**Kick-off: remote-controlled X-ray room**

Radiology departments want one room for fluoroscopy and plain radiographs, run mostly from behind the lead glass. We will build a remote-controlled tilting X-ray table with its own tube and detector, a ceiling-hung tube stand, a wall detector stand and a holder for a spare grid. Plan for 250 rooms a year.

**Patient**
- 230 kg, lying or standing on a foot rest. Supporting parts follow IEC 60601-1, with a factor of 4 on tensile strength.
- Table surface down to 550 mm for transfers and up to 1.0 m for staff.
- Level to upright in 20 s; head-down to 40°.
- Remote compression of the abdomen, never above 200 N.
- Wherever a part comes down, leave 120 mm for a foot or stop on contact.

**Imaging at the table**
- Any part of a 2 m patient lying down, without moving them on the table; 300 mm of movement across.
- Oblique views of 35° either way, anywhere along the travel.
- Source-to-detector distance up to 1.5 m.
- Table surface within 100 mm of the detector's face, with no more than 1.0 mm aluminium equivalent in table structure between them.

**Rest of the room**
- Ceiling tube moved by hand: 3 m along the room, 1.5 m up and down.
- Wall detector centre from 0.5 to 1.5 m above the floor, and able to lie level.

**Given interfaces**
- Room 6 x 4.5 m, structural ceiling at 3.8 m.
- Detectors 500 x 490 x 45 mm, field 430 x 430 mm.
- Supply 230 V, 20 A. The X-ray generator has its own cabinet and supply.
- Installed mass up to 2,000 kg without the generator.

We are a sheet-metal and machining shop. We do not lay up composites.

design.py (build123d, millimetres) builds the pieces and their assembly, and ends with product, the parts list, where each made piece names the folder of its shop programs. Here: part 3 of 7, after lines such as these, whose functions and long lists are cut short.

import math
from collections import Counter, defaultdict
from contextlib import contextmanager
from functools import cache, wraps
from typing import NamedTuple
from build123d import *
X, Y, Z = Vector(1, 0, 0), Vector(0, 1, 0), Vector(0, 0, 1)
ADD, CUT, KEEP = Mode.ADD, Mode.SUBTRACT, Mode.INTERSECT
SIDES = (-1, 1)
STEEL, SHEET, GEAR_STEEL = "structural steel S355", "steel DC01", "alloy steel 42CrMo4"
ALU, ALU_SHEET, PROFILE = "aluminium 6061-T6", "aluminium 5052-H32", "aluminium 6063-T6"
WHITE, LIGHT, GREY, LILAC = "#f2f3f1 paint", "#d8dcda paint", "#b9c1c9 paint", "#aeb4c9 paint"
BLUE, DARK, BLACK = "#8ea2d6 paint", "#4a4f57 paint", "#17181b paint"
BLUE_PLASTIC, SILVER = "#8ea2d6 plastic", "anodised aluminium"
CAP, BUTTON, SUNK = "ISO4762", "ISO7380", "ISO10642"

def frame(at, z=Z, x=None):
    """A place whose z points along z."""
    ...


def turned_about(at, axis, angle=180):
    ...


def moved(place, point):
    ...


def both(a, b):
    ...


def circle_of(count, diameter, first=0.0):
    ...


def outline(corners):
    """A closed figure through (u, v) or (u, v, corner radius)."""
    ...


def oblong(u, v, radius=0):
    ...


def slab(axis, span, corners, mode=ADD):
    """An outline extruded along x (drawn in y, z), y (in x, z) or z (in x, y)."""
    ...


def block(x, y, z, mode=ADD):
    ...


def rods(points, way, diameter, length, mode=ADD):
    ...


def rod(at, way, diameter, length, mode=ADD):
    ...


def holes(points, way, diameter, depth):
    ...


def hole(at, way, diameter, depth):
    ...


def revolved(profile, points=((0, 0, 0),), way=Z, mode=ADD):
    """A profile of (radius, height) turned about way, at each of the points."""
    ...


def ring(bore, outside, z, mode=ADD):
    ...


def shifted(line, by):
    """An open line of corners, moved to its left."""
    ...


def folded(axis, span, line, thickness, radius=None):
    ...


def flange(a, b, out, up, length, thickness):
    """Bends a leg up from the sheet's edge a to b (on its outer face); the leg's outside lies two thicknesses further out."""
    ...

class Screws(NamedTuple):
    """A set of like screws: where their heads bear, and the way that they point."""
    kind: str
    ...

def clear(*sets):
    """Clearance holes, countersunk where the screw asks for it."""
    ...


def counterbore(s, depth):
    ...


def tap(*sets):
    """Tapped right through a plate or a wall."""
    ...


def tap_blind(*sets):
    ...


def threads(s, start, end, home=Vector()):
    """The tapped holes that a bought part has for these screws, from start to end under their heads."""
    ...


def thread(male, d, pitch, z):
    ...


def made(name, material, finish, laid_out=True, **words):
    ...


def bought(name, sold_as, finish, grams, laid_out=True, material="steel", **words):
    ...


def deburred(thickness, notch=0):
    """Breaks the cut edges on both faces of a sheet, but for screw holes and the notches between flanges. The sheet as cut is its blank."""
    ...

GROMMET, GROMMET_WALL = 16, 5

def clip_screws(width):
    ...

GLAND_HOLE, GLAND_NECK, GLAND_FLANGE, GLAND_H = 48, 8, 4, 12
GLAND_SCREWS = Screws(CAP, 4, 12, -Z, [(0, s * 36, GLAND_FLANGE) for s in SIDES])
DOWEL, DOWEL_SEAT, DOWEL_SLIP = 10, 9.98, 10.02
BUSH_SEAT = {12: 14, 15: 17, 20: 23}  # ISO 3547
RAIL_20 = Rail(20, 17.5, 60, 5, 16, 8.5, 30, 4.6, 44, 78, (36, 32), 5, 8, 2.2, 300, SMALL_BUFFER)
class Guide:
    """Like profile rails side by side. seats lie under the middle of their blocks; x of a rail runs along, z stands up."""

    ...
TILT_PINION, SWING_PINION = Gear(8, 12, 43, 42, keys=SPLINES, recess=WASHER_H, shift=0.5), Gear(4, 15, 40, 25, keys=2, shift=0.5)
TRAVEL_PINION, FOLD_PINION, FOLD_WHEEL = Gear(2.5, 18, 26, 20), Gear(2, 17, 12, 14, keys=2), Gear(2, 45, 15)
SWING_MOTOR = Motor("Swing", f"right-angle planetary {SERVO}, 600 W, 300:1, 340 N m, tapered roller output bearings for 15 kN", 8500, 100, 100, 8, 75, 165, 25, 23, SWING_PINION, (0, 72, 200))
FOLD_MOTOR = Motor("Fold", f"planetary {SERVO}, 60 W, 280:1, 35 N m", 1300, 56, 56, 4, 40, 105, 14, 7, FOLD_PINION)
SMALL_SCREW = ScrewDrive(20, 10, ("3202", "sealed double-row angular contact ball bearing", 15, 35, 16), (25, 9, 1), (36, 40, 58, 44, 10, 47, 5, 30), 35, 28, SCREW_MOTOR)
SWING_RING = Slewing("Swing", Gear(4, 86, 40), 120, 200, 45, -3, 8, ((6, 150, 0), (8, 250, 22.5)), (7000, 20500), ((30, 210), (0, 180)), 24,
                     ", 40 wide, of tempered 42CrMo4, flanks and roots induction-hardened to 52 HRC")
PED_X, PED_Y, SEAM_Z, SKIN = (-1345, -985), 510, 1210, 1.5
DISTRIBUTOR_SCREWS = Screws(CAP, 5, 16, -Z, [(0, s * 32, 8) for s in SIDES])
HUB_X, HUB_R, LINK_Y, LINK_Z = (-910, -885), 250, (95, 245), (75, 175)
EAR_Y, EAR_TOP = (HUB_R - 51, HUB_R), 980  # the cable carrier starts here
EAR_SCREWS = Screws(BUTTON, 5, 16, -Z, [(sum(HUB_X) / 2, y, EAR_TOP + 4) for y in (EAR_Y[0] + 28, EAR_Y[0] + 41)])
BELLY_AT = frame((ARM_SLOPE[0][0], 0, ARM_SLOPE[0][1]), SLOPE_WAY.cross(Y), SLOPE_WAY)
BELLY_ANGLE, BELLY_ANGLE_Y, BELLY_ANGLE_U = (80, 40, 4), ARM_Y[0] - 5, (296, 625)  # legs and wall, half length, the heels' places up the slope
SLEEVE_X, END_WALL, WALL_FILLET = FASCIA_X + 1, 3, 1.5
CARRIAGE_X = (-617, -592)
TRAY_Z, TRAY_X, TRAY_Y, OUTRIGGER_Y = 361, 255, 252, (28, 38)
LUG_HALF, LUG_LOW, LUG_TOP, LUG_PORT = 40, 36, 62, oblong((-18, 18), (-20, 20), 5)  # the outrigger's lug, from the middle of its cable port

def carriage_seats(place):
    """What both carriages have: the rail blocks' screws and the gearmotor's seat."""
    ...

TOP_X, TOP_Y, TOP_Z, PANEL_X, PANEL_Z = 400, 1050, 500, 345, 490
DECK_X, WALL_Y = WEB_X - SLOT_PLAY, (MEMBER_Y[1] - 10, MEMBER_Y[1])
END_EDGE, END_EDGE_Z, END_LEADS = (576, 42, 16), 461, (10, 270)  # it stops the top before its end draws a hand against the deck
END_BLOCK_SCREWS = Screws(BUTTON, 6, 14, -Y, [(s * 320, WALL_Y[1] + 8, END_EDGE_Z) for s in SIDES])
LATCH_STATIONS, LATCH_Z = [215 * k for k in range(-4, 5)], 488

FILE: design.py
@bought("Tabletop panel", "radiolucent sandwich panel 10, carbon fibre skins on PMI foam, 0.55 mm Al, cut to 690 x 2100", "#c9cdda plastic", 6200, material="carbon fibre")
def make_tabletop_panel():  # stock panel from a composites maker: the shop lays up no carbon
    with BuildPart() as p:
        block((0.2 - PANEL_X, PANEL_X - 0.2), (-TOP_Y, TOP_Y), (PANEL_Z, TOP_Z))
    return p.part


@made("End block", ALU, BLACK)
def make_end_block():
    with BuildPart() as p:
        slab("y", (WALL_Y[1], WALL_Y[1] + 8), oblong((END_EDGE[0] / 2 + 2, DECK_X), (END_EDGE_Z - END_EDGE[1] / 2, END_EDGE_Z + END_EDGE[1] / 2), 4))
        clear(END_BLOCK_SCREWS)
    return p.part


# ---------------------------------------------------------------- accessories

CLAMP_TOP, CLAMP_LENGTH, CLAMP_X, KNOB_X, KNOB_STEM, KNOB_D = 514, 100, 406, 378, 40, 40
T_HEAD = [(TOP_X + 0.3, TOP_Z + 0.2), (TOP_X + 0.3, 491.7), (394.7, 491.7), (394.7, 494.7), (389.3, 494.7), (389.3, 481.3), (394.7, 481.3),
          (394.7, 484.3), (TOP_X + 0.3, 484.3)]
HEAD_BAR, GRIP_BAR = (-1028, 546, 40), (351, 528, 25)  # y or x, z, diameter
HEAD_CLAMP_Y, GRIP_CLAMP_Y, HAND_CLAMP_Y, GRIP_Y = -975, (-300, 470), 0, (-270, 570)
HEAD_BAR_X, BAR_LUG_X = (-385, 410), (-380, 398)  # the rear end stops short of the column's housing
SHOE_X, SHOE_Y, SHOE_LOW, BOARD_Y, BOARD_TOP, LATCH_Y = (296, 412), (765, 1148), 470, (1060, 1072), 854, LATCH_STATIONS[-1]
BRACE_X, BRACE_Y, BRACE_TOP = (304, 316), (BOARD_Y[1], SHOE_Y[1] - 6), 655  # behind the footboard
BOARD_FOOT_SCREWS = Screws(SUNK, 6, 30, Z, [(s * x, sum(BOARD_Y) / 2, TOP_Z + 0.2) for x in (310, 330, 350, 370) for s in SIDES])
BRACE_SCREWS = Screws(SUNK, 6, 30, Z, [(s * sum(BRACE_X) / 2, y, TOP_Z + 0.2) for y in (1090, 1122) for s in SIDES])


def clamp_section(inner, outer, low):
    """It lies on the side profile and hooks into its slot."""
    return [(inner, TOP_Z + 0.2), *T_HEAD, (TOP_X + 0.3, low), (outer, low, 3), (outer, CLAMP_TOP, 4), (inner, CLAMP_TOP, 2)]


@made("Rail clamp", PROFILE, WHITE)
def make_rail_clamp():
    with BuildPart() as p:
        slab("y", (-CLAMP_LENGTH / 2, CLAMP_LENGTH / 2), clamp_section(366, CLAMP_X, 478))
        hole((KNOB_X, 0, CLAMP_TOP), -Z, 8, 14)
    return p.part


@bought("Clamp knob", "knurled knob 40 with stud M8 x 40", "#e4e6e6 plastic", 35, False, "PA6", threads=[thread(True, 8, 1.25, (0, 24))])
def make_clamp_knob():
    with BuildPart() as p:
        revolved([(0, 0), (4, 0), (4, 26), (9, 26), (11, KNOB_STEM + 2), (KNOB_D / 2, KNOB_STEM + 2, 2), (KNOB_D / 2, KNOB_STEM + 16, 5), (0, KNOB_STEM + 16)])
    return p.part


@made("Bar lug", ALU, WHITE)
def make_bar_lug():
    y, z, d = HEAD_BAR
    with BuildPart() as p:
        slab("x", (BAR_LUG_X[1], BAR_LUG_X[1] + 8), [(y + 3, CLAMP_TOP), (y + 32, CLAMP_TOP), (y + 26, z + 28, 24), (y - 28, z + 28, 26), (y - 28, z - 26, 24)])
        hole((BAR_LUG_X[1], y, z), X, d + 0.3, 8)
    return p.part


@made("Head bar", PROFILE, WHITE)
def make_head_bar():
    y, z, d = HEAD_BAR
    with BuildPart() as p:
        rod((HEAD_BAR_X[0], y, z), X, d, HEAD_BAR_X[1] - HEAD_BAR_X[0])
        hole((HEAD_BAR_X[0], y, z), X, d - 5, HEAD_BAR_X[1] - HEAD_BAR_X[0])
    return p.part


@made("Grip lug", ALU, WHITE)
def make_grip_lug():
    x, z, d = GRIP_BAR
    with BuildPart() as p:
        slab("y", (-4, 4), [(x + 15, CLAMP_TOP), (400, CLAMP_TOP), (x + 14, z + 20, 20), (x - 20, z + 20, 19), (x - 20, z - 20, 19), (x + 15, z - 20, 2)])
        hole((x, -4, z), Y, d + 0.3, 8)
    return p.part


def grip(x, y):
    _, z, d = GRIP_BAR
    rod((x, y[0], z), Y, d, y[1] - y[0])
    hole((x, y[0], z), Y, d - 5, y[1] - y[0])


@made("Grip bar", PROFILE, LIGHT)
def make_grip_bar():
    with BuildPart() as p:
        grip(-GRIP_BAR[0], GRIP_Y)
    return p.part


@made("Hand grip", PROFILE, LIGHT)
def make_hand_grip():
    with BuildPart() as p:
        grip(GRIP_BAR[0], (HAND_CLAMP_Y - 70, HAND_CLAMP_Y + 50))
    return p.part


@cache
def tube_plug(d, finish="#d8dcda plastic"):
    @bought(f"Tube plug {d}", f"ribbed tube plug for tube {d} x 2.5", finish, round(d / 5), False, "TPE")
    def make_tube_plug():
        with BuildPart() as p:
            revolved([(0, -12), (d / 2 - 3, -12), (d / 2 - 2.25, -9), (d / 2 - 2.25, 0), (d / 2, 0), (d / 2, 5, 3), (0, 5)])
            if d == GRIP_BAR[2]:
                hole((0, 0, 5), -Z, 9, 10)
        return p.part
    return make_tube_plug


@made("Footboard", ALU, "#c3c9cb paint")
@deburred(BOARD_Y[1] - BOARD_Y[0])
def make_footboard():
    half = [(SHOE_X[1] - 4, CLAMP_TOP), (SHOE_X[1] - 4, CLAMP_TOP + 10, 10), (211, BOARD_TOP, 12)]
    with BuildPart() as p:
        slab("y", BOARD_Y, half + [(-c[0], *c[1:]) for c in half[::-1]])
        holes([(0, BOARD_Y[0], 574 + 60 * k) for k in range(4)], Y, 14, 12)
        holes([(s * 198, BOARD_Y[0], BOARD_TOP - 14) for s in SIDES], Y, 9, 12)
        tap_blind(BOARD_FOOT_SCREWS)
    return p.part


@made("Footboard brace", ALU, "#c3c9cb paint")
@deburred(12)
def make_footboard_brace():
    with BuildPart() as p:
        slab("x", BRACE_X, [(BRACE_Y[0], CLAMP_TOP), (BRACE_Y[1], CLAMP_TOP), (BRACE_Y[1], CLAMP_TOP + 20, 8), (BRACE_Y[0] + 12, BRACE_TOP, 8), (BRACE_Y[0], BRACE_TOP)])
        tap_blind(BRACE_SCREWS)
    return p.part


def footboard_shoe():
    """The front one. Nothing of the footboard reaches under the tabletop's face, so it slides to every latch hole."""
    slab("y", SHOE_Y, clamp_section(*SHOE_X, SHOE_LOW))
    seat = Screws(CAP, 10, 9, -X, [(SHOE_X[1], LATCH_Y, LATCH_Z)])
    tap_blind(seat)
    holes(seat.heads, -X, 6.2, 24)  # guides the latch's pin right up to the rail
    clear(BOARD_FOOT_SCREWS, BRACE_SCREWS)


@made("Front shoe", PROFILE, WHITE)
def make_front_shoe():
    with BuildPart() as p:
        footboard_shoe()
    return p.part


@made("Rear shoe", PROFILE, WHITE)
def make_rear_shoe():
    with BuildPart() as p:
        footboard_shoe()
        mirror(about=Plane.YZ, mode=Mode.REPLACE)
    return p.part


@made("Shoe cap", "ABS", BLUE_PLASTIC)
def make_shoe_cap():
    with BuildPart() as p:
        slab("y", (SHOE_Y[1], SHOE_Y[1] + 6), [(TOP_X - 24, TOP_Z + 2, 3), (TOP_X + 2, TOP_Z + 2, 4), (TOP_X + 2, SHOE_LOW, 3), (SHOE_X[1], SHOE_LOW, 3), (SHOE_X[1], CLAMP_TOP, 4), (TOP_X - 24, CLAMP_TOP, 3)])
    return p.part


@bought("Latch plunger", "index plunger M10, pin 6, with flat grip", BLUE_PLASTIC, 35, False, threads=[thread(True, 10, 1.5, (0, -11))])
def make_latch_plunger():
    with BuildPart() as p:
        revolved([(0, -29), (3, -29), (3, -11), (5, -11), (5, 0), (8, 0), (8, 3), (0, 3)])
        slab("z", (3, 8), oblong((-45, 45), (-11, 11), 8))
    return p.part


# ---------------------------------------------------------------- column carriage and outer column

PIVOT_Z, SWING = 415, 40
SWING_AT = frame((CARRIAGE_X[0], 0, PIVOT_Z), -X, Y)
SWING_ANGLE = 11 * 360 / SWING_RING.gear.teeth  # the pinion stands on the ring's eleventh tooth
SWING_REACH = SWING_RING.gear.reach + SWING_PINION.reach
SWING_WAY = Vector(0, math.cos(math.radians(SWING_ANGLE)), math.sin(math.radians(SWING_ANGLE)))
FOOT_X, BACK_X, FRONT_X, CHEEK_Y, COLUMN_TOP = (-685, -665), (-855, -840), (-640, -630), (84, 92), 1190
SWING_DRIVE = frame(Vector(FOOT_X[0], 0, PIVOT_Z) + SWING_WAY * SWING_REACH, X, Z)
SWING_RING_SCREWS = SWING_RING.bolts(True, SWING_RING.width - SWING_RING.sink, 40).at(SWING_AT)
FOOT_FACE = CARRIAGE_X[0] - FOOT_X[0]
FOOT_SCREWS = SWING_RING.bolts(False, FOOT_FACE, 40).at(SWING_AT)
SWING_MOTOR_SCREWS = SWING_MOTOR.screws(20, 35, SUNK).at(SWING_DRIVE)
TUBE_X, TUBE_D, TUBE_Z, ARM_Z, ARM_END = -725, 152, 647, 1600, -345
SID_TRAVEL, BRIDGE_Z, SPINE_X, SPINE_Y = (-35, 315), (535, 547), (-813, -801), 50
SID_GUIDE = Guide("Column", RAIL_20, [(SPINE_X[0], s * 28, 1055) for s in SIDES], Z, -X, (-90, 90), (-SID_TRAVEL[1], -SID_TRAVEL[0]), end_blocks=True)
SID_BLOCK_SCREWS = SID_GUIDE.block_screws(12, 18)
BACK_SEAT_X, BACK_SEAT_Y, BACK_Z = SPINE_X[0] - RAIL_20.top, 54, (600, COLUMN_TOP)
SID_STACK, SID_NUT = frame((TUBE_X, 0, BRIDGE_Z[0]), -Z, X), frame((TUBE_X, 0, TUBE_Z - 12), Z, X)
CONE_TRAVEL, CONE_SCREW, LUG_Z, HANGER_Z = 340, (-715, -148), (695, 707), (750, 762)
CONE_GUIDE = Guide("Cone", RAIL_20, [(FRONT_X[1], -45, 757)], Z, X, (-42, 42), (0, CONE_TRAVEL))
CONE_STACK, CONE_NUT = frame((*CONE_SCREW, LUG_Z[0]), -Z, X), frame((*CONE_SCREW, HANGER_Z[0]), Z, X)
HOUSING_X, HOUSING_Y, HOUSING_Z, HOUSING_WALL = -800, 205, 546, 3
SKIRT_X, SKIRT_Y, SKIRT_Z, BACK_TOP = -586, 198, 480, 920
COLUMN_TURN = lambda x: turned_about((x, 0, 0), Z)
SKIRT_SCREWS = Screws(BUTTON, 5, 12, -Y, [(sum(FOOT_X) / 2, SKIRT_Y, z) for z in (497, 530)])
BACK_COVER_SCREWS = Screws(BUTTON, 5, 10, X, [(BACK_X[0] - SKIN, s * 60, z) for s in SIDES for z in (640, 890)])
HOUSING_SCREWS = Screws(BUTTON, 5, 10, -Y, [(HOUSING_X + 28, HOUSING_Y, z) for z in (802, 1110)])
COLUMN_BOX = frame((-735, CHEEK_Y[1] - 2, 1030), Y, X)
RELEASE_AT = frame((-828, SKIRT_Y, 860), Y)
DUCT_X, DUCT_Z = -942, (1322, 1595)
SPINE_Z = (540, DUCT_Z[1])
BRAKE_WAY = (TUBE_X - TUBE_D / 2, 0, 1560)  # the tube turn brake's lead goes from the duct into the column here
DUCT_SCREWS = Screws(BUTTON, 5, 12, -Y, [(sum(SPINE_X) / 2, SPINE_Y + 2, z) for z in (1340, 1420)])


@made("Column carriage", STEEL, DARK)
def make_column_carriage():
    with BuildPart() as p:
        slab("x", CARRIAGE_X, [(-130, 190, 10), (130, 190, 10), (130, 360), (-130, 360, 10), (-180, 326, 30), (-235, 326, 10), (-235, 240, 10)])
        rod((CARRIAGE_X[0], 0, PIVOT_Z), X, 290, 25)
        hole((CARRIAGE_X[0], 0, PIVOT_Z + 20), X, 90, 25)
        carriage_seats(Pos())
        tap(SWING_RING_SCREWS)
        holes(SWING_RING.pins(True, 0, SWING_AT), X, DOWEL_SEAT, 25)
    return p.part


@made("Column foot", STEEL, BLACK)
def make_column_foot():
    reach = SKIRT_Y - SKIN
    with BuildPart() as p:
        slab("x", FOOT_X, [(-100, 315, 40), (100, 315, 40), (100, 440, 20), (reach, 470, 10), (reach, 616, 10), (90, 616, 10), (90, 580, 5), (70, 548, 5), (-reach, 548, 5), (-reach, 484, 5), (-100, 470, 20)])
        hole(SWING_DRIVE.position, X, SWING_MOTOR.pilot, 20)
        hole((FOOT_X[0], 0, PIVOT_Z), X, 90, 20)
        clear(FOOT_SCREWS, SWING_MOTOR_SCREWS)
        holes(SWING_RING.pins(False, FOOT_FACE, SWING_AT), X, DOWEL_SEAT, 20)  # these dowels carry the swing torque
        tap_blind(SKIRT_SCREWS, SKIRT_SCREWS.at(COLUMN_TURN(sum(FOOT_X) / 2)))
    return p.part


GUARD_SHEET, GUARD_Z = 2, (SKIRT_Z - 1, HOUSING_Z - 7)


@made("Pinion guard", SHEET, BLACK)
def make_pinion_guard():
    side, teeth = SKIRT_Y - 4, (FOOT_X[1], CARRIAGE_X[0] + 3)
    with BuildPart() as p:
        folded("x", (FOOT_X[1], SKIRT_X - 4), [(134, GUARD_Z[0]), (side, GUARD_Z[0]), (side, GUARD_Z[1]), (80, GUARD_Z[1])], GUARD_SHEET)
        for z, tips in zip(GUARD_Z, (168, 174)):  # room for the teeth of ring and pinion
            slab("z", (z - 3, z + 3), oblong((teeth[0] - 10, teeth[1]), (40, tips), 3), CUT)
    return p.part


@made("Column cheek", STEEL, BLACK)
def make_column_cheek():
    with BuildPart() as p:
        slab("y", (CHEEK_Y[0] - 2, CHEEK_Y[1] - 2), [(FOOT_X[0], 350), (FOOT_X[0], 585, 5), (FRONT_X[0], 600), (FRONT_X[0], COLUMN_TOP), (BACK_X[1], COLUMN_TOP),
                                                     (BACK_X[1], 520, 40), (FOOT_X[0] - 50, 350, 10)])
        slab("y", (CHEEK_Y[0] - 2, CHEEK_Y[1]), oblong((-815, -690), (800, 960), 40), CUT)
        tap(DISTRIBUTOR_SCREWS.at(COLUMN_BOX))
    return p.part


HOLD_DOWNS = [(BACK_X[0], s * 68, z) for s in SIDES for z in (BACK_Z[0] + 80, BACK_Z[1] - 80)]  # hold it on the mill


@made("Column back", STEEL, GREY)
def make_column_back():
    with BuildPart() as p:
        slab("x", BACK_X, oblong((-CHEEK_Y[1] - 4, CHEEK_Y[1] + 4), BACK_Z, 4))
        block((BACK_SEAT_X, BACK_X[1]), (-BACK_SEAT_Y, BACK_SEAT_Y), BACK_Z, CUT)  # the seat of the rail blocks
        holes(HOLD_DOWNS, X, 9, BACK_X[1] - BACK_X[0])
        clear(SID_BLOCK_SCREWS)
        tap(BACK_COVER_SCREWS)
    return p.part


@made("Column front", STEEL, BLACK)
def make_column_front():
    with BuildPart() as p:
        slab("x", FRONT_X, [(-CHEEK_Y[1], 600, 4), (CHEEK_Y[1], 600, 4), (CHEEK_Y[1], 1180, 4), (58, 1198, 10), (-58, 1198, 10), (-CHEEK_Y[1], 1180, 4)])
        tap(CONE_GUIDE.screws, CONE_GUIDE.buffers)
    return p.part


@made("Screw bridge", STEEL, BLACK)
def make_screw_bridge():
    with BuildPart() as p:
        block((-788, FOOT_X[0] - 8), (2 - CHEEK_Y[0], CHEEK_Y[0] - 2), BRIDGE_Z)
        hole(SID_STACK.position, Z, SMALL_SCREW.port, 12)
        tap(SMALL_SCREW.bolts.at(SID_STACK))
    return p.part


@made("Screw lug", STEEL, BLACK)
def make_screw_lug():
    x, y = CONE_SCREW
    with BuildPart() as p:
        slab("z", LUG_Z, [(x - 45, 2 - CHEEK_Y[1]), (x - 36, y - 36, 6), (x + 36, y - 36, 6), (x + 45, 2 - CHEEK_Y[1])])
        hole(CONE_STACK.position, Z, SMALL_SCREW.port, 12)
        tap(SMALL_SCREW.bolts.at(CONE_STACK))
    return p.part


WING_Z, WING_SHEET = (786, 1126), 5


@made("Cover wing", "mild steel S235", GREY)
def make_cover_wing():
    tip = HOUSING_Y - HOUSING_WALL
    with BuildPart() as p:
        folded("z", WING_Z, [(HOUSING_X + 45, tip), (HOUSING_X + 1, tip), (HOUSING_X + 1, CHEEK_Y[1] - 2)], WING_SHEET)
        tap(HOUSING_SCREWS)
    return p.part


# ---------------------------------------------------------------- covers of the column

@made("Column skirt", SHEET, LILAC)
@deburred(SKIN)
def make_column_skirt():
    with BuildPart() as p:
        folded("z", (SKIRT_Z, HOUSING_Z - 1), [(HOUSING_X, -SKIRT_Y), (SKIRT_X, -SKIRT_Y), (SKIRT_X, SKIRT_Y), (HOUSING_X, SKIRT_Y)], SKIN, 3)
        clear(SKIRT_SCREWS, SKIRT_SCREWS.at(COLUMN_TURN(sum(FOOT_X) / 2)))
    return p.part


@made("Back cover", SHEET, LILAC)
@deburred(SKIN)
def make_back_cover():
    back, front = BACK_X[0] - SKIN, HOUSING_X - 1
    with BuildPart() as p:
        folded("z", (SKIRT_Z, BACK_TOP), [(front, SKIRT_Y), (back, SKIRT_Y), (back, -SKIRT_Y), (front, -SKIRT_Y)], SKIN)
        for a, b in both(CHEEK_Y[1] + 8, SKIRT_Y - 5):
            block((back, back + SKIN), (a, b), (BACK_TOP, BACK_TOP + 3))
            flange((back, a, BACK_TOP + 3), (back, b, BACK_TOP + 3), Z, X, front - back, SKIN)
        clear(BACK_COVER_SCREWS)
        hole(RELEASE_AT.position, -Y, 10.2, SKIN)
    return p.part


@bought("Release knob", "Bowden pull knob with panel bush M10 x 1", "#a3202c plastic", 45, False, threads=[thread(True, 10, 1, (0, -14))])
def make_release_knob():  # opens the cone's brake without power; the cone is then lifted by hand
    with BuildPart() as p:
        revolved([(0, -14), (5, -14), (5, 0), (8, 0), (8, 3), (3, 3), (3, 12), (13, 14), (13, 22, 3), (0, 22)])
    return p.part

CONE_Z, KEYHOLE_D, KEYHOLE_Y, KEYHOLE_FOOT = 1178, 140, 29, 680
SHELL_DRAFT = 3
BOW_X = -1000  # the front of the housing is bowed about this upright
HOUSING_FRONT = [(-616, 470), (-492, 660, 500), (-448, 880, 1200), (-438, 1205, 16)]


def housing_form(inset):
    """The foot half of the blue housing as a solid, inset from its outside; it runs past the rear, the bottom and the parting."""
    line = shifted([*HOUSING_FRONT, (BOW_X, HOUSING_FRONT[-1][1])], inset)
    profile = [(x - BOW_X, z, c[2] - inset if len(c) > 2 else 0) for (x, z), c in zip(line[:-1], HOUSING_FRONT)]
    with BuildPart() as shell:
        revolved([(0, profile[0][1]), *profile, (0, line[-1][1])], [(BOW_X, -70, 0)], (0, 0.052, 1))
        block((HOUSING_X - 40, 0), (-12, HOUSING_Y - inset), (HOUSING_Z - 30, 1400), KEEP)
        side = shell.faces().sort_by(Axis.Y)[-1]
        fillet([e for e in side.edges() if e.center().X > HOUSING_X - 39 and e.center().Z > HOUSING_Z - 29], 13 - inset)
        revolved([(0, inset), (94 - inset, inset, 12 - inset), (94 - inset, 460), (0, 460)], [(-430, -12, CONE_Z)], (-1, -0.03, -0.12))  # the hump
        extrude(Plane.XZ.offset(12) * outline(oblong((HOUSING_X - 35, 0), (HOUSING_Z - 25, 1400))), 250, dir=Y, taper=SHELL_DRAFT, mode=KEEP)
    return shell.part


HOUSING_OPENINGS = [  # the way that the cutter looks, where it starts and ends, the outline
    ("z", (1270, 1170), [(HOUSING_X - 20, -30), (TUBE_X + 81, -30), (TUBE_X + 81, 81, 81), (HOUSING_X - 20, 81)]),
    ("x", (-420, -525), oblong((-KEYHOLE_Y, KEYHOLE_Y), (KEYHOLE_FOOT, CONE_Z), 11)),
    ("x", (-420, -465), oblong((-KEYHOLE_D / 2, KEYHOLE_D / 2), (CONE_Z - KEYHOLE_D / 2, CONE_Z + KEYHOLE_D / 2), KEYHOLE_D / 2))]


def housing_half():
    add(housing_form(0))
    add(housing_form(HOUSING_WALL), mode=CUT)
    block((HOUSING_X, 0), (0.5, HOUSING_Y + 20), (HOUSING_Z, 1400), KEEP)
    for opening in HOUSING_OPENINGS:
        slab(*opening, CUT)
    clear(HOUSING_SCREWS)


@made("Foot housing half", "ABS", BLUE, inside=BLACK)
def make_foot_housing_half():
    with BuildPart() as p:
        housing_half()
    return p.part


@made("Head housing half", "ABS", BLUE, inside=BLACK)
def make_head_housing_half():
    with BuildPart() as p:
        housing_half()
        clear(HANDSET_SCREWS._replace(way=-Y, heads=[(x, -y, z) for x, y, z in HANDSET_SCREWS.heads]))
        holes([(HANDSET_AT[0] + 63 + 12 * i, HOUSING_Y, HANDSET_AT[1] - 4 + 17 * j) for i in range(3) for j in range(3)], -Y, 6, HOUSING_WALL)  # vents
        mirror(about=Plane.XZ, mode=Mode.REPLACE)
    return p.part


@made("Housing lip", "ABS", BLUE)
def make_housing_lip():
    with BuildPart() as p:
        slab("y", (HOUSING_Y, HOUSING_Y + 6), oblong((HOUSING_X, -675), (HOUSING_Z, HOUSING_Z + 26), 4))
    return p.part


HANDSET_AT = (-690, 895)
HANDSET_SCREWS = Screws(BUTTON, 4, 10, Y, [(HANDSET_AT[0] + s * 20, -HOUSING_Y - 2, HANDSET_AT[1] + 38) for s in SIDES])


@made("Handset rack", "stainless steel 304", "polished stainless steel")
@deburred(2)
def make_handset_rack():
    (x, z), y = HANDSET_AT, -HOUSING_Y
    with BuildPart() as p:
        folded("x", (x - 45, x + 45), [(y - 22, z + 25), (y - 22, z - 35), (y, z - 35), (y, z + 48)], 2)
        for k in range(3):
            slab("y", (y - 22, y - 19), oblong((x - 38, x + 38), (z - 24 + 15 * k, z - 16 + 15 * k), 4), CUT)
        clear(HANDSET_SCREWS)
    return p.part


# ---------------------------------------------------------------- inner column and arm

def mitred(way, start, length):
    """One leg of the elbow: a tube that ends on the mitre plane."""
    rod(start, way, TUBE_D, length)
    hole(start, way, TUBE_D - 10, length)
    split(bisect_by=Plane((TUBE_X, 0, ARM_Z), z_dir=(1, 0, 1)), keep=Keep.BOTTOM if way == Z else Keep.TOP)


@made("Column tube", STEEL, LILAC)
def make_column_tube():
    with BuildPart() as p:
        mitred(Z, (TUBE_X, 0, TUBE_Z), ARM_Z - TUBE_Z + TUBE_D)
        hole(BRAKE_WAY, X, GROMMET, TUBE_D / 2)
    return p.part


@made("Arm tube", STEEL, LILAC)
def make_arm_tube():
    with BuildPart() as p:
        mitred(-X, (ARM_END, 0, ARM_Z), ARM_END - TUBE_X + TUBE_D)
    return p.part


@made("Nut cap", STEEL, LILAC)
def make_nut_cap():
    with BuildPart() as p:
        rod(SID_NUT.position, Z, TUBE_D - 2, 12)
        hole(SID_NUT.position, Z, SMALL_SCREW.nut[0] + 0.5, 12)
        tap(SMALL_SCREW.nut_screws.at(SID_NUT))
    return p.part


@made("Column spine", STEEL, LILAC)
def make_column_spine():
    with BuildPart() as p:
        block(SPINE_X, (-SPINE_Y, SPINE_Y), SPINE_Z)
        tap(SID_GUIDE.screws, SID_GUIDE.end_screws)
        hole(BRAKE_WAY, -X, GROMMET + 6, SPINE_X[1] - SPINE_X[0])  # room for the grommet's lip
        tap_blind(DUCT_SCREWS, DUCT_SCREWS.at(COLUMN_TURN(sum(SPINE_X) / 2)))
    return p.part


CARRIER_MID, LINK_HALF, LINK_R, LINK_PITCH, LINK_BEND = -900, 40, 23, 58, 35
TURNED_LINK, HALF_BEND = 4, 18  # the links bend one way; this one is fitted upside down and leads from the level run into the sloping one
LINK_HEADINGS = (*[180] * TURNED_LINK, 180 + HALF_BEND, *[180 + 2 * HALF_BEND] * 7, *[180 + 2 * HALF_BEND - k * LINK_BEND for k in (1, 2, 3, 4)], *[46] * 11)  # from +y toward +z
UNROLLING = (14, 15, 16)  # the last links of the bend
CARRIER_PINS = [Vector(CARRIER_MID, EAR_Y[0] - 16, EAR_TOP + LINK_R + 1)]
for heading in LINK_HEADINGS:
    CARRIER_PINS.append(CARRIER_PINS[-1] + Y.rotate(Axis.X, heading) * LINK_PITCH)
PORT_Z = round(CARRIER_PINS[-1].Z)
PORT_SCREWS = Screws(BUTTON, 4, 10, Y, [(CARRIER_MID, -SPINE_Y - 6, PORT_Z + s * 31) for s in SIDES])
DUCT_GLAND = frame((CARRIER_MID + 9, 0, DUCT_Z[1] + 2), Z, -X)  # on the tube turn's axis, so that the head stays as far from it at every turn
CARRIER = "closed, self-supporting cable carrier chain, 67 x 26 inside, bend radius 96"


def carrier_link(place, start, end):
    """The part of a link between two stations: cheeks with eyes at y = 0, cheeks with pins and the lids at one pitch.
    The outer lids butt when the chain is straight, so it cannot sag; the inner ones butt at the full bend."""
    slack = LINK_R * math.tan(math.radians(LINK_BEND / 2))
    with BuildPart(mode=Mode.PRIVATE) as link:
        rod((6 - LINK_HALF, LINK_PITCH, 0), X, 2 * LINK_R - 6.4, 2 * LINK_HALF - 12)
        hole((-LINK_HALF, LINK_PITCH, 0), X, 2 * LINK_R - 11, 2 * LINK_HALF)
        slab("x", (-LINK_HALF, LINK_HALF), oblong((LINK_PITCH - 30, LINK_PITCH + 30), (-13, 13)), CUT)
        for z, short in zip(both(LINK_R - 3, LINK_R), (slack, 0)):
            block((6.5 - LINK_HALF, LINK_HALF - 6.5), (short, LINK_PITCH - short), z)
            block((-LINK_HALF, LINK_HALF), (LINK_R + 1, LINK_PITCH - LINK_R - 1), z)
            block((6.5 - LINK_HALF, LINK_HALF - 6.5), (LINK_PITCH - 14, LINK_PITCH - 10), [v - math.copysign(6, v) * (abs(v) < LINK_R) for v in z])
        for s in SIDES:
            slab("x", (s * (LINK_HALF - 3), s * LINK_HALF), [(-LINK_R, -LINK_R, LINK_R), (LINK_PITCH - LINK_R - 1, -LINK_R), (LINK_PITCH - LINK_R - 1, LINK_R), (-LINK_R, LINK_R, LINK_R)])
            slab("x", (s * (LINK_HALF - 6.2), s * (LINK_HALF - 3.2)), [(LINK_R + 1, -LINK_R), (LINK_PITCH + LINK_R, -LINK_R, LINK_R), (LINK_PITCH + LINK_R, LINK_R, LINK_R), (LINK_R + 1, LINK_R)])
            rod((s * (LINK_HALF - 4), LINK_PITCH, 0), X * s, 12, 4)
            hole((s * (LINK_HALF - 3), 0, 0), X * s, 12.2, 3)
        block((-LINK_HALF, LINK_HALF), (start, end), (-LINK_R, LINK_R), KEEP)
    add(place * link.part)


@bought("Carrier link", f"link of a {CARRIER}", "#e9ebe8 plastic", 60, False, "PA6")
def make_carrier_link():
    with BuildPart() as p:
        carrier_link(Pos(), -LINK_R, LINK_PITCH + LINK_R)
    return p.part


@bought("Carrier foot", f"end bracket with pins for a {CARRIER}", "#e9ebe8 plastic", 40, material="PA6")
def make_carrier_foot():
    with BuildPart() as p:
        carrier_link(Pos(CARRIER_PINS[0] + Y * LINK_PITCH) * Rot(180, 0, 0), LINK_R + 1, LINK_PITCH + LINK_R)
        block(HUB_X, (EAR_Y[0], EAR_Y[1] - 2), (EAR_TOP, EAR_TOP + 4))
        clear(EAR_SCREWS)
    return p.part


@bought("Carrier head", f"end bracket with eyes for a {CARRIER}", "#e9ebe8 plastic", 55, material="PA6")
def make_carrier_head():
    pin, face, across = CARRIER_PINS[-1], -SPINE_Y - 2, (CARRIER_MID - LINK_HALF + 2, CARRIER_MID + LINK_HALF)
    with BuildPart() as p:
        carrier_link(Pos(pin), -LINK_R, LINK_PITCH - LINK_R - 1)
        block((CARRIER_MID - LINK_HALF + 3, across[1] - 3), (pin.Y, pin.Y + LINK_R + 1), (pin.Z - LINK_R, pin.Z + LINK_R), CUT)  # it swivels further than a link
        block((CARRIER_MID - LINK_HALF, across[1]), (pin.Y + LINK_R + 2, face - 4), (pin.Z - LINK_R, pin.Z + LINK_R))
        block(across, (face - 4, face), (PORT_Z - 38, PORT_Z + 38))
        block((CARRIER_MID - LINK_HALF + 4, across[1] - 4), (pin.Y + LINK_R + 2, face), (PORT_Z - 18, PORT_Z + 18), CUT)
        clear(PORT_SCREWS)
    return p.part


SCAN_LINKS, SCAN_BEND, SCAN_CLIP = 16, 33, 32  # the detector's carrier: its links, their angle in its bend, the width of its clamps


def scan_headings(travel):
    """The detector's carrier is a U toward the head end, whose bend runs half as far as the detector."""
    middle = (SCAN_LINKS - 1 - travel / LINK_PITCH) / 2
    return [min(180, max(0, 90 + SCAN_BEND * (middle - k))) for k in range(SCAN_LINKS)]


# It lies on its side on the belly, from the rear angle to the outrigger at the head end
HEAD_REACH = -SPINE_Y - 2 - CARRIER_PINS[-1].Y  # from the last pin to the end bracket's face
SCAN_AT = BELLY_AT * frame((BELLY_ANGLE_U[0] + LINK_R + 1, -OUTRIGGER_Y[1] - HEAD_REACH, LINK_HALF + 1), X, -Z)
SCAN_PINS = [Vector()]
for heading in scan_headings(0):
    SCAN_PINS.append(SCAN_PINS[-1] + Y.rotate(Axis.X, heading) * LINK_PITCH)
*SCAN_PLACES, SCAN_END = (SCAN_AT * Pos(pin) * Rot(heading, 0, 0) for pin, heading in zip(SCAN_PINS, (*scan_headings(0), 0)))
SCAN_FOOT, SCAN_HEAD = SCAN_AT * Pos(-CARRIER_PINS[0]), SCAN_END * Pos(-CARRIER_PINS[-1])
LUG_AT = SCAN_HEAD * frame((CARRIER_MID, -SPINE_Y - 2, PORT_Z), -X, Z)
ANGLE_CLIP = SCAN_AT * frame((0, 150, -LINK_R - 1), Z, Y)
LUG_CLIP = LUG_AT * frame((LUG_HALF, OUTRIGGER_Y[1] + sum(OUTRIGGER_Y) / 2, 0), X, Y)
SCAN_FOOT_SCREWS, SCAN_HEAD_SCREWS = EAR_SCREWS.at(SCAN_FOOT), PORT_SCREWS.at(SCAN_HEAD)
ANGLE_CLIP_SCREWS = clip_screws(SCAN_CLIP)._replace(length=12).at(ANGLE_CLIP)


@made("Cable duct", SHEET, LILAC)
def make_cable_duct():
    half = SPINE_Y + 2
    with BuildPart() as p:
        folded("z", DUCT_Z, [(DUCT_X, SPINE_Y), (DUCT_X, -half), (SPINE_X[1] + 8, -half)], 2)
        slab("y", (-half, 2 - half), oblong((CARRIER_MID - LINK_HALF + 5, CARRIER_MID + LINK_HALF - 4), (PORT_Z - 18, PORT_Z + 18), 5), CUT)
        clear(PORT_SCREWS, DUCT_SCREWS.at(COLUMN_TURN(sum(SPINE_X) / 2)))
    return p.part


@made("Duct side", SHEET, LILAC)
def make_duct_side():
    with BuildPart() as p:
        block((DUCT_X, SPINE_X[1] + 8), (SPINE_Y, SPINE_Y + 2), DUCT_Z)
        clear(DUCT_SCREWS)
    return p.part


@made("Duct plate", SHEET, LILAC)
def make_duct_plate():  # stiffens the duct beside the carrier
    face, (x, _, z) = -SPINE_Y - 2, DUCT_SCREWS.heads[0]
    with BuildPart() as p:
        slab("y", (face - 2, face), oblong((CARRIER_MID + LINK_HALF + 2, SPINE_X[1] + 8), (DUCT_Z[0], DUCT_Z[0] + 86), 2))
        hole((x, face, z), -Y, 12, 2)
    return p.part


@made("Duct lid", SHEET, LILAC)
def make_duct_lid():
    with BuildPart() as p:
        slab("z", (DUCT_Z[1], DUCT_Z[1] + 2), oblong((DUCT_X, SPINE_X[1] - 1), (-SPINE_Y - 2, SPINE_Y + 2), 4))
        hole(DUCT_GLAND.position, -Z, GLAND_HOLE, 2)
        clear(GLAND_SCREWS.at(DUCT_GLAND))
    return p.part


# ---------------------------------------------------------------- compression unit

SLIDE_X, FOLD_AT, FOLD_SIDE, PIN_SIDE = (-600, -590), (-525, 662), (21, 29), (-10.5, -5.5)  # folded out, the cone stands on the central ray
CONE_LEAN = 9  # the cone is square to its arm, which leans forward when parked
CONE_FOLD, CONE_WAY = 90 - CONE_LEAN, X.rotate(Axis.Y, CONE_LEAN)
CONE_OUT = 50  # folded so far, the cone is out of its keyhole and 300 above the tabletop; it then rises, folds on and comes down on the patient
FOLD_REACH, FOLD_MESH = FOLD_PINION.radius + FOLD_WHEEL.radius, 130  # the pinion stands at this angle from +x toward +z
FOLD_PIVOT = Vector(FOLD_AT[0], 0, FOLD_AT[1])
FOLD_DRIVE = frame(FOLD_PIVOT + X.rotate(Axis.Y, -FOLD_MESH) * FOLD_REACH + Y * FOLD_SIDE[1], -Y, X)
WHEEL_AT = frame(FOLD_PIVOT + Y * (5 + FOLD_WHEEL.width), -Y, X.rotate(Axis.Y, -FOLD_MESH))
SECTOR, FOLD_EYE, FOLD_BUSH = [k * 360 / FOLD_WHEEL.teeth for k in (-1.5, 11.5)], 14, BUSH_SEAT[12]  # the wheel keeps 13 teeth
CONE_BLOCK_SCREWS = CONE_GUIDE.block_screws(10, 16, SUNK)
FOLD_MOTOR_SCREWS = FOLD_MOTOR.screws(8, 16, SUNK).at(FOLD_DRIVE)
WHEEL_HOLES = [(*circle_of(1, diameter, angle)[0], FOLD_WHEEL.width + 10) for diameter, angle in ((40, 38), (66, 22), (66, 50))]
WHEEL_SCREWS = Screws(SUNK, 5, 25, -Z, WHEEL_HOLES)
LEVER_SCREWS = Screws(BUTTON, 4, 8, -Y, [(x, 8.5, z) for x, z in ((-441, 975), (-432, 1035))])


def folded_out(u, w, radius):
    """A corner of the parked lever, from where it lies ahead of the pivot and over it at work."""
    corner = FOLD_PIVOT + Vector(u, 0, w).rotate(Axis.Y, -CONE_FOLD)
    return corner.X, corner.Z, radius


LEVER_LINE = [folded_out(-FOLD_EYE, -FOLD_EYE, 13), folded_out(FOLD_EYE, -FOLD_EYE, 13), folded_out(20, 24, 5), folded_out(50, 24, 40), (-436, 925, 60), (-417, 1050, 4), (-442, 1054, 4),
              (-461, 930, 60), folded_out(45, 62, 60), folded_out(-FOLD_EYE, 56, 28)]  # its neck arches over the keyhole's foot


@made("Cone slide", STEEL, BLACK)
def make_cone_slide():
    with BuildPart() as p:
        slab("x", SLIDE_X, [(FOLD_SIDE[1], 640, 5), (FOLD_SIDE[1], 830, 5), (-75, 830, 5), (-175, 772, 5), (-175, 740, 5), (-75, 682, 20), (-25, 640, 5)])
        clear(CONE_BLOCK_SCREWS)
    return p.part


@made("Nut hanger", STEEL, BLACK)
def make_nut_hanger():
    x, y = CONE_SCREW
    with BuildPart() as p:
        slab("z", HANGER_Z, [(SLIDE_X[0], y - 24), (SLIDE_X[0], y + 40), (x - 34, y + 28, 12), (x - 34, y - 28, 12)])
        hole(CONE_NUT.position, Z, SMALL_SCREW.nut[0] + 0.5, 12)
        tap(SMALL_SCREW.nut_screws.at(CONE_NUT))
    return p.part


@made("Motor cheek", STEEL, BLACK)
def make_motor_cheek():
    x, z = FOLD_AT
    with BuildPart() as p:
        slab("y", FOLD_SIDE, [(SLIDE_X[1], z - 14), (x + 12, z - 14, 12), (x + 12, z + 14, 12), (x - 8, z + 80, 8), (SLIDE_X[1], z + 80)])
        hole(FOLD_DRIVE.position, -Y, FOLD_MOTOR.pilot, 8)
        hole((x, FOLD_SIDE[0], z), Y, 10, 9)
        clear(FOLD_MOTOR_SCREWS)
    return p.part


@made("Pin cheek", STEEL, BLACK)
def make_pin_cheek():
    x, z = FOLD_AT
    with BuildPart() as p:
        slab("y", PIN_SIDE, [(SLIDE_X[1], z - 14), (x + 13, z - 14, 11), (x + 13, z + 13, 11), (SLIDE_X[1], z + 40)])
        hole((x, PIN_SIDE[0], z), Y, 12.1, 5)
    return p.part


@bought("Fold pin", "shoulder screw ISO 7379, 12 x 31.5, M10", "blackened steel", 50, False, threads=[thread(True, 10, 1.5, (-31.5, -39.5))])
def make_fold_pin():
    with BuildPart() as p:
        revolved([(0, 9), (9, 9, 1), (9, 0), (5.98, 0), (5.98, -31.5), (5, -31.5), (5, -39.5), (0, -39.5)])
    return p.part


def fold_sector():
    """The wheel's blank: an eye, and a sector that reaches to the teeth's tips."""
    with BuildPart(mode=Mode.PRIVATE) as blank:
        rod((0, 0, 0), Z, 2 * (FOLD_WHEEL.radius + FOLD_WHEEL.module), FOLD_WHEEL.width)
        slab("z", (0, FOLD_WHEEL.width), [(0, 0), *[circle_of(1, 200, angle)[0] for angle in (SECTOR[0], sum(SECTOR) / 2, SECTOR[1])]], KEEP)
        rod((0, 0, 0), Z, 2 * FOLD_EYE, FOLD_WHEEL.width)
    return blank.part


@made("Fold wheel", GEAR_STEEL, "blackened steel", False)
def make_fold_wheel():
    with BuildPart() as p:
        FOLD_WHEEL.cut()
        add(fold_sector(), mode=KEEP)
        hole((0, 0, 0), Z, FOLD_BUSH, FOLD_WHEEL.width)
        tap(WHEEL_SCREWS)
    return p.part


@made("Cone lever", "stainless steel 304", "#55585e paint")
def make_cone_lever():
    with BuildPart() as p:
        slab("y", (-5, 5), LEVER_LINE)
        hole((FOLD_AT[0], -5, FOLD_AT[1]), Y, FOLD_BUSH, 10)
        clear(WHEEL_SCREWS.at(WHEEL_AT))
        tap(LEVER_SCREWS)
    return p.part


GAUGE_X, GAUGE_Z = (-522, -508), (778, 802)


@bought("Force gauge", "strain gauge bridge with amplifier, potted, 24 V", "black plastic", 4, material="PA6")
def make_force_gauge():  # reads the cone's force from the lever's bending
    with BuildPart() as p:
        slab("y", (-9, -5), oblong(GAUGE_X, GAUGE_Z, 2))
    return p.part


CONE_LINE = [(0, -10), (62, 0, 6), (60, 22, 30), (36, 100, 60), (30, 125, 22), (0, 130)]
CONE_ARM = [([(-468, 938, 14), (-424, 938, 14), (-389, 1160, 14), (-436, 1160, 14)], 22, 11)]
CONE_BACK, CONE_WALL = -426, 3


def cone_form(inset):
    """One half of the cone on its arm as a solid, inset from the outside, with a cup for each screw."""
    line = shifted(CONE_LINE, inset)
    with BuildPart() as form:
        revolved([(*p, c[2] - inset) if len(c) > 2 else (0, p[1]) for p, c in zip(line, CONE_LINE)], [(CONE_BACK, 0, CONE_Z)], CONE_WAY)
        add(shell_form(CONE_ARM, inset))
        if not inset:
            fillet([e for e in form.edges(Select.NEW) if e.bounding_box().max.Y > 0], WALL_FILLET)
        block((-500, -280), (0, 70), (900, 1250), KEEP)
        radius, floor = (7, -3.5) if inset else (4.2, 0)
        revolved([(0, floor), (radius, floor, 0.4), (radius + 0.5, 14), (0, 14)], LEVER_SCREWS.heads, Y, CUT)
        if inset:
            fillet(form.edges(Select.NEW), WALL_FILLET)
    return form.part


def cone_half():
    add(cone_form(0))
    add(cone_form(CONE_WALL), mode=CUT)
    extrude(Plane.XZ * outline(oblong((-462, -430), (925, 952))), 5.2, dir=Y, taper=SHELL_DRAFT, mode=CUT)  # the lever enters here
    clear(LEVER_SCREWS)


@made("Foot cone half", "ABS", "#f2f3f1 plastic")
def make_foot_cone_half():
    with BuildPart() as p:
        cone_half()
    return p.part


@made("Head cone half", "ABS", "#f2f3f1 plastic")
def make_head_cone_half():
    with BuildPart() as p:
        cone_half()
        mirror(about=Plane.XZ, mode=Mode.REPLACE)
    return p.part


# ---------------------------------------------------------------- tube head

TURN_AT = frame((ARM_END + 24, 0, ARM_Z), X, Y)  # the seat of the crossed roller bearing
HOUSING_AXIS_Z, HOUSING_D, HOUSING_HALF = 1667, 176, 235
CRADLE_X, FLOOR_Z, RIB_Y, STAY_X = (-294, -284), (1545, 1557), (70, 75), (-104, -94)
FLANGE_SCREWS = Screws(CAP, 6, 20, -Z, [(u, v, 0) for u, v in circle_of(6, 134)])
TURN_BEARING_SCREWS = Screws(CAP, 5, 20, -Z, [(u, v, 9.6) for u, v in circle_of(8, 105, 22.5)])
HEAD_HUB_SCREWS = Screws(CAP, 5, 35, -Z, [(u, v, 37) for u, v in circle_of(8, 65, 22.5)])
BRAKE_SCREWS = Screws(CAP, 5, 50, Z, [(u, v, -52) for u, v in circle_of(3, 90, 90)])
DOG_CIRCLE, DOG_ANGLE, TUBE_TURN, CEILING_TUBE_TURN, STAND_TURN = 134, 135, (-180, 90), (-200, 120), (-139, 203.9)
DOG_AT = (*circle_of(1, DOG_CIRCLE, DOG_ANGLE)[0], -12)
BRACKET_FOOT_SCREWS = Screws(CAP, 6, 16, -Z, [(95, s * 30, FLOOR_Z[1] + 5) for s in SIDES])
TUBE_SCREWS = Screws(CAP, 8, 20, X, [(STAY_X[0], s * 45, HOUSING_AXIS_Z + z) for s in SIDES for z in (-8, 26)])
COLLIMATOR_SCREWS = Screws(CAP, 6, 25, -Z, [(i * 52, j * 52, FLOOR_Z[1]) for i in SIDES for j in SIDES])
HEAD_GLAND, GLAND_LUG, CRADLE_TOP = frame((CRADLE_X[0] + 2, 0, 1736), -X, -Z), 6, 1655  # behind the shells' cable opening
SHELL_Y, SHELL_WALL = 112, 3
SHELL_SCREWS = Screws(BUTTON, 5, 12, -Y, [(x, SHELL_Y, z) for x, z in ((140, 1732), (-215, 1595))])
COLLIMATOR_X, COLLIMATOR_Y, COLLIMATOR_Z = (-91, 222), 113, (1298, 1541)
TURN_BEARING = "bolted crossed roller bearing 55 x 120 x 15, static 29.5 kN"
TURN_BRAKE = "spring-applied hollow-shaft brake 30 N m with absolute ring encoder, 24 V, bore 50, 103 x 40"


def stop_pins(travel):
    """Where the pins stand that meet the dog at the ends of a turn; one pin ends a nearly full turn both ways."""
    touch = 2 * math.degrees(math.asin(DOWEL / DOG_CIRCLE))
    pins = [(*circle_of(1, DOG_CIRCLE, DOG_ANGLE - end - s * touch)[0], 13) for end, s in zip(travel, SIDES)]
    return pins[:1] if math.dist(*pins) < 1 else pins


@made("Arm collar", STEEL, LILAC, False)
def make_arm_collar():
    with BuildPart() as p:
        ring(110, TUBE_D - 2, (-24, -12))
        tap(FLANGE_SCREWS)
    return p.part


@made("Bearing flange", STEEL, "blackened steel", False)
def make_bearing_flange():
    with BuildPart() as p:
        revolved([(27, -12), (75, -12), (75, 0), (45, 0), (45, -1), (27, -1)])
        clear(FLANGE_SCREWS)
        tap(TURN_BEARING_SCREWS, BRAKE_SCREWS)
        hole((*DOG_AT[:2], 0), -Z, DOWEL_SEAT, 12)
    return p.part


@bought("Turn bearing outer", TURN_BEARING, "ground steel", 620, False)
def make_turn_bearing_outer():
    with BuildPart() as p:
        ring(85.1, 120, (0, 15))
        ring(85, 91.1, (4.45, 10.55), CUT)
        clear(TURN_BEARING_SCREWS)
        counterbore(TURN_BEARING_SCREWS, 6)
    return p.part


@bought("Turn bearing inner", TURN_BEARING, "ground steel", 380, False, threads=threads(HEAD_HUB_SCREWS, 22, 37))
def make_turn_bearing_inner():
    with BuildPart() as p:
        ring(55, 85, (0, 15))
        ring(85, 91, (4.5, 10.5))  # the rollers
        tap(HEAD_HUB_SCREWS)
    return p.part


HUB_BORE, HUB_FLAT, HUB_FLAT_END = 42, 23.5, -13
HUB_LINE = [(HUB_BORE / 2, -34), (24.5, -34), (25, -33.5), (25, 9), (27, 9), (27.49, 9.5), (27.49, 15), (39, 15), (39, 27), (HUB_BORE / 2, 27)]


@made("Head hub", "steel C45", "blackened steel", False)
def make_head_hub():
    with BuildPart() as p:
        revolved(HUB_LINE)
        block((HUB_FLAT, 26), (-12, 12), (HUB_LINE[0][1], HUB_FLAT_END), CUT)  # the flat that drives the brake
        clear(HEAD_HUB_SCREWS)
    return p.part


@bought("Turn brake", TURN_BRAKE, "blackened steel", 1200, False)
def make_turn_brake():
    with BuildPart() as p:
        revolved([(27, -13.95), (27, -12), (51.5, -12), (51.5, -52), (30, -52), (30, -22), (38.1, -22), (38.1, -13.95)])
        clear(BRAKE_SCREWS)
    return p.part


@bought("Turn brake disc", TURN_BRAKE, "grey steel", 200, False)
def make_turn_brake_disc():
    with BuildPart() as p:
        revolved([(25.05, -14), (38, -14), (38, -22), (29, -22), (29, -33), (25.05, -33)])
        block((HUB_FLAT + 0.05, 26), (-9, 9), (-33, -14))
    return p.part


@made("Cradle back", STEEL, BLACK)
def make_cradle_back():
    with BuildPart() as p:
        block(CRADLE_X, (-RIB_Y[1], RIB_Y[1]), (FLOOR_Z[0], CRADLE_TOP))
        clear(HEAD_HUB_SCREWS.at(TURN_AT))
        holes([moved(TURN_AT, p) for p in stop_pins(TUBE_TURN) + stop_pins(CEILING_TUBE_TURN)], X, DOWEL_SEAT, 24)
    return p.part


@made("Gland lug", STEEL, BLACK)
def make_gland_lug():  # keeps the loop's pull and twist off the tube's plugs
    (x, _, z), half = HEAD_GLAND.position, 45
    with BuildPart() as p:
        slab("x", (x, x + GLAND_LUG), [(-half, CRADLE_TOP), (half, CRADLE_TOP), (half, z + 35, 20), (-half, z + 35, 20)])
        hole(HEAD_GLAND.position, X, GLAND_HOLE, GLAND_LUG)
        tap(GLAND_SCREWS.at(HEAD_GLAND))
    return p.part


@made("Cradle floor", STEEL, BLACK)
def make_cradle_floor():
    with BuildPart() as p:
        slab("z", FLOOR_Z, [(CRADLE_X[1], -RIB_Y[1]), (110, -RIB_Y[1], 10), (110, RIB_Y[1], 10), (CRADLE_X[1], RIB_Y[1])])
        slab("z", FLOOR_Z, oblong((-250, -135), (-45, 45), 20), CUT)
        hole((0, 0, FLOOR_Z[0]), Z, 96, 12)  # beam port
        clear(COLLIMATOR_SCREWS)
        tap(BRACKET_FOOT_SCREWS)
    return p.part


@made("Cradle stay", STEEL, BLACK)
def make_cradle_stay():
    with BuildPart() as p:
        block(STAY_X, (-RIB_Y[0], RIB_Y[0]), (FLOOR_Z[1], 1710))
        clear(TUBE_SCREWS)
    return p.part

@made("Cradle rib", STEEL, BLACK)
def make_cradle_rib():
    reach = HOUSING_D / 2 + 3
    with BuildPart() as p:
        slab("y", RIB_Y, [(CRADLE_X[1], FLOOR_Z[1]), (100, FLOOR_Z[1]), (155, 1640, 30), (155, 1748, 12), (reach + 20, 1748, 8), (reach, 1690, 20), (reach, HOUSING_AXIS_Z - reach, reach),
                          (-reach, HOUSING_AXIS_Z - reach, reach), (-reach, 1680), (STAY_X[0] - 10, 1680), (-160, 1645, 20), (CRADLE_X[1], 1645)])
        holes([(x, RIB_Y[0], z) for x, _, z in SHELL_SCREWS.heads], Y, SHELL_SCREWS.d, 5)
    return p.part


TUBE_UNIT = "rotating-anode X-ray tube assembly 150 kV, 0.6 and 1.0 focus, oil filled, with thermal switch"
RECEPTACLE_GAUGE, RECEPTACLE_D, RECEPTACLE_L, RING_NUT = 84, 50, 140, (62, 14)  # three-pin 75 kV receptacles to IEC 60526
RECEPTACLES = [(-125, s * RECEPTACLE_GAUGE / 2, 1738) for s in SIDES]
TOP_RECEPTACLES = [(58, s * RECEPTACLE_GAUGE / 2, 1762) for s in SIDES]  # the ceiling tube's face the hose


def tube_housing(reach, mouths, way):
    radius = HOUSING_D / 2
    half = [(radius, reach - 50), (radius - 4, reach - 50), (radius - 4, reach - 46), (radius - 3, reach - 46), (radius - 6, reach - 4, 10), (45, reach - 3), (42, reach), (0, reach)]
    revolved([(c[0], -c[1], *c[2:]) for c in half[::-1]] + half, [(0, 0, HOUSING_AXIS_Z)], Y)
    for s in SIDES:
        hole((0, s * reach, HOUSING_AXIS_Z), -Y * s, 6, 3)  # the end cap's screw
    block((STAY_X[1], 0), (-60, 60), (HOUSING_AXIS_Z - 25, HOUSING_AXIS_Z + 42))  # mounting pad
    rod((0, 0, FLOOR_Z[1] + 1), Z, 90, 50)  # beam window
    rods(mouths, way, RECEPTACLE_D, RECEPTACLE_L)  # with the cables' plugs in them
    rods(mouths, way, *RING_NUT)
    holes(TUBE_SCREWS.heads, X, 8, 24)


@bought("X-ray tube", TUBE_UNIT, WHITE, 26000, material="aluminium", threads=lambda home: threads(TUBE_SCREWS, 10, 24, home))
def make_x_ray_tube():
    with BuildPart() as p:
        tube_housing(HOUSING_HALF, RECEPTACLES, X)
    return p.part


COLLIMATOR_UNIT = "multileaf X-ray collimator with light field, filters and dose chamber, 24 V"


COLLIMATOR_MOUNT = COLLIMATOR_SCREWS._replace(heads=[(u, v, FLOOR_Z[0]) for u, v, _ in COLLIMATOR_SCREWS.heads])


@bought("Collimator", COLLIMATOR_UNIT, WHITE, 10500, material="aluminium", threads=lambda home: threads(COLLIMATOR_MOUNT, 0, 16, home))
def make_collimator():
    low, high = COLLIMATOR_Z
    with BuildPart() as p:
        slab("z", COLLIMATOR_Z, oblong((COLLIMATOR_X[0], COLLIMATOR_X[1] - 3), (-COLLIMATOR_Y, COLLIMATOR_Y), 8))
        slab("z", (high, FLOOR_Z[0]), oblong((-66, 66), (-66, 66), 12))
        holes(COLLIMATOR_MOUNT.heads, -Z, COLLIMATOR_MOUNT.d, 16)
        block((-75, 75), (-75, 75), (low, low + 3), CUT)  # light field window
        for s in SIDES:
            block((COLLIMATOR_X[1] - 26, COLLIMATOR_X[1] - 24), (s * COLLIMATOR_Y, s * (COLLIMATOR_Y - 1)), COLLIMATOR_Z, CUT)  # the front cover's seam
    return p.part


@bought("Collimator rails", COLLIMATOR_UNIT, "#9a9fa6 paint", 300, material="aluminium")
def make_collimator_rails():
    (back, front), low, edge = COLLIMATOR_X, COLLIMATOR_Z[0], COLLIMATOR_Y - 6
    with BuildPart() as p:
        for s in SIDES:
            slab("x", (back + 8, front - 40), [(s * edge, low), (s * edge, low - 18), (s * 84, low - 18), (s * 84, low - 14), (s * 96, low - 14), (s * 96, low)])
        block((back + 8, back + 14), (-96, 96), (low - 14, low))
    return p.part


KNOB_Y, KNOB_Z = 60, COLLIMATOR_Z[1] - 124


def collimator_front():
    front, (low, high) = COLLIMATOR_X[1], COLLIMATOR_Z
    slab("x", (front - 3, front), oblong((8 - COLLIMATOR_Y, COLLIMATOR_Y - 8), (low + 3, high - 3), 6))
    rod((front, 0, KNOB_Z), X, 18, 5)  # the light field's key
    block((front, front + 6), (20, 44), (low + 3, low + 14))  # tape measure


@bought("Collimator face", COLLIMATOR_UNIT, "#cfd3dc plastic", 250, material="ABS")
def make_collimator_face():
    with BuildPart() as p:
        collimator_front()
        rods([(COLLIMATOR_X[1], y, COLLIMATOR_Z[1] - 82) for y in (-55, 0, 45, 68)], X, 14, 3)  # keys
    return p.part


@bought("Collimator panel", COLLIMATOR_UNIT, "#eceef4 plastic", 270, material="ABS")
def make_collimator_panel():  # the ceiling collimator's front
    front, half = COLLIMATOR_X[1], COLLIMATOR_Y - 15
    with BuildPart() as p:
        slab("x", (front, front + 2.5), [(-half, KNOB_Z + 42, 10), (-half, KNOB_Z - 40, 10), (0, KNOB_Z - 72, 250), (half, KNOB_Z - 40, 10), (half, KNOB_Z + 42, 10)])
        holes([knob.position for knob in KNOBS], X, 42, 3)
        collimator_front()
    return p.part


@bought("Collimator display", COLLIMATOR_UNIT, "#a9d12c plastic", 20, material="PC")
def make_collimator_display():
    front, high = COLLIMATOR_X[1], COLLIMATOR_Z[1]
    with BuildPart() as p:
        slab("x", (front, front + 3), oblong((-76, 76), (high - 66, high - 38), 8))
    return p.part
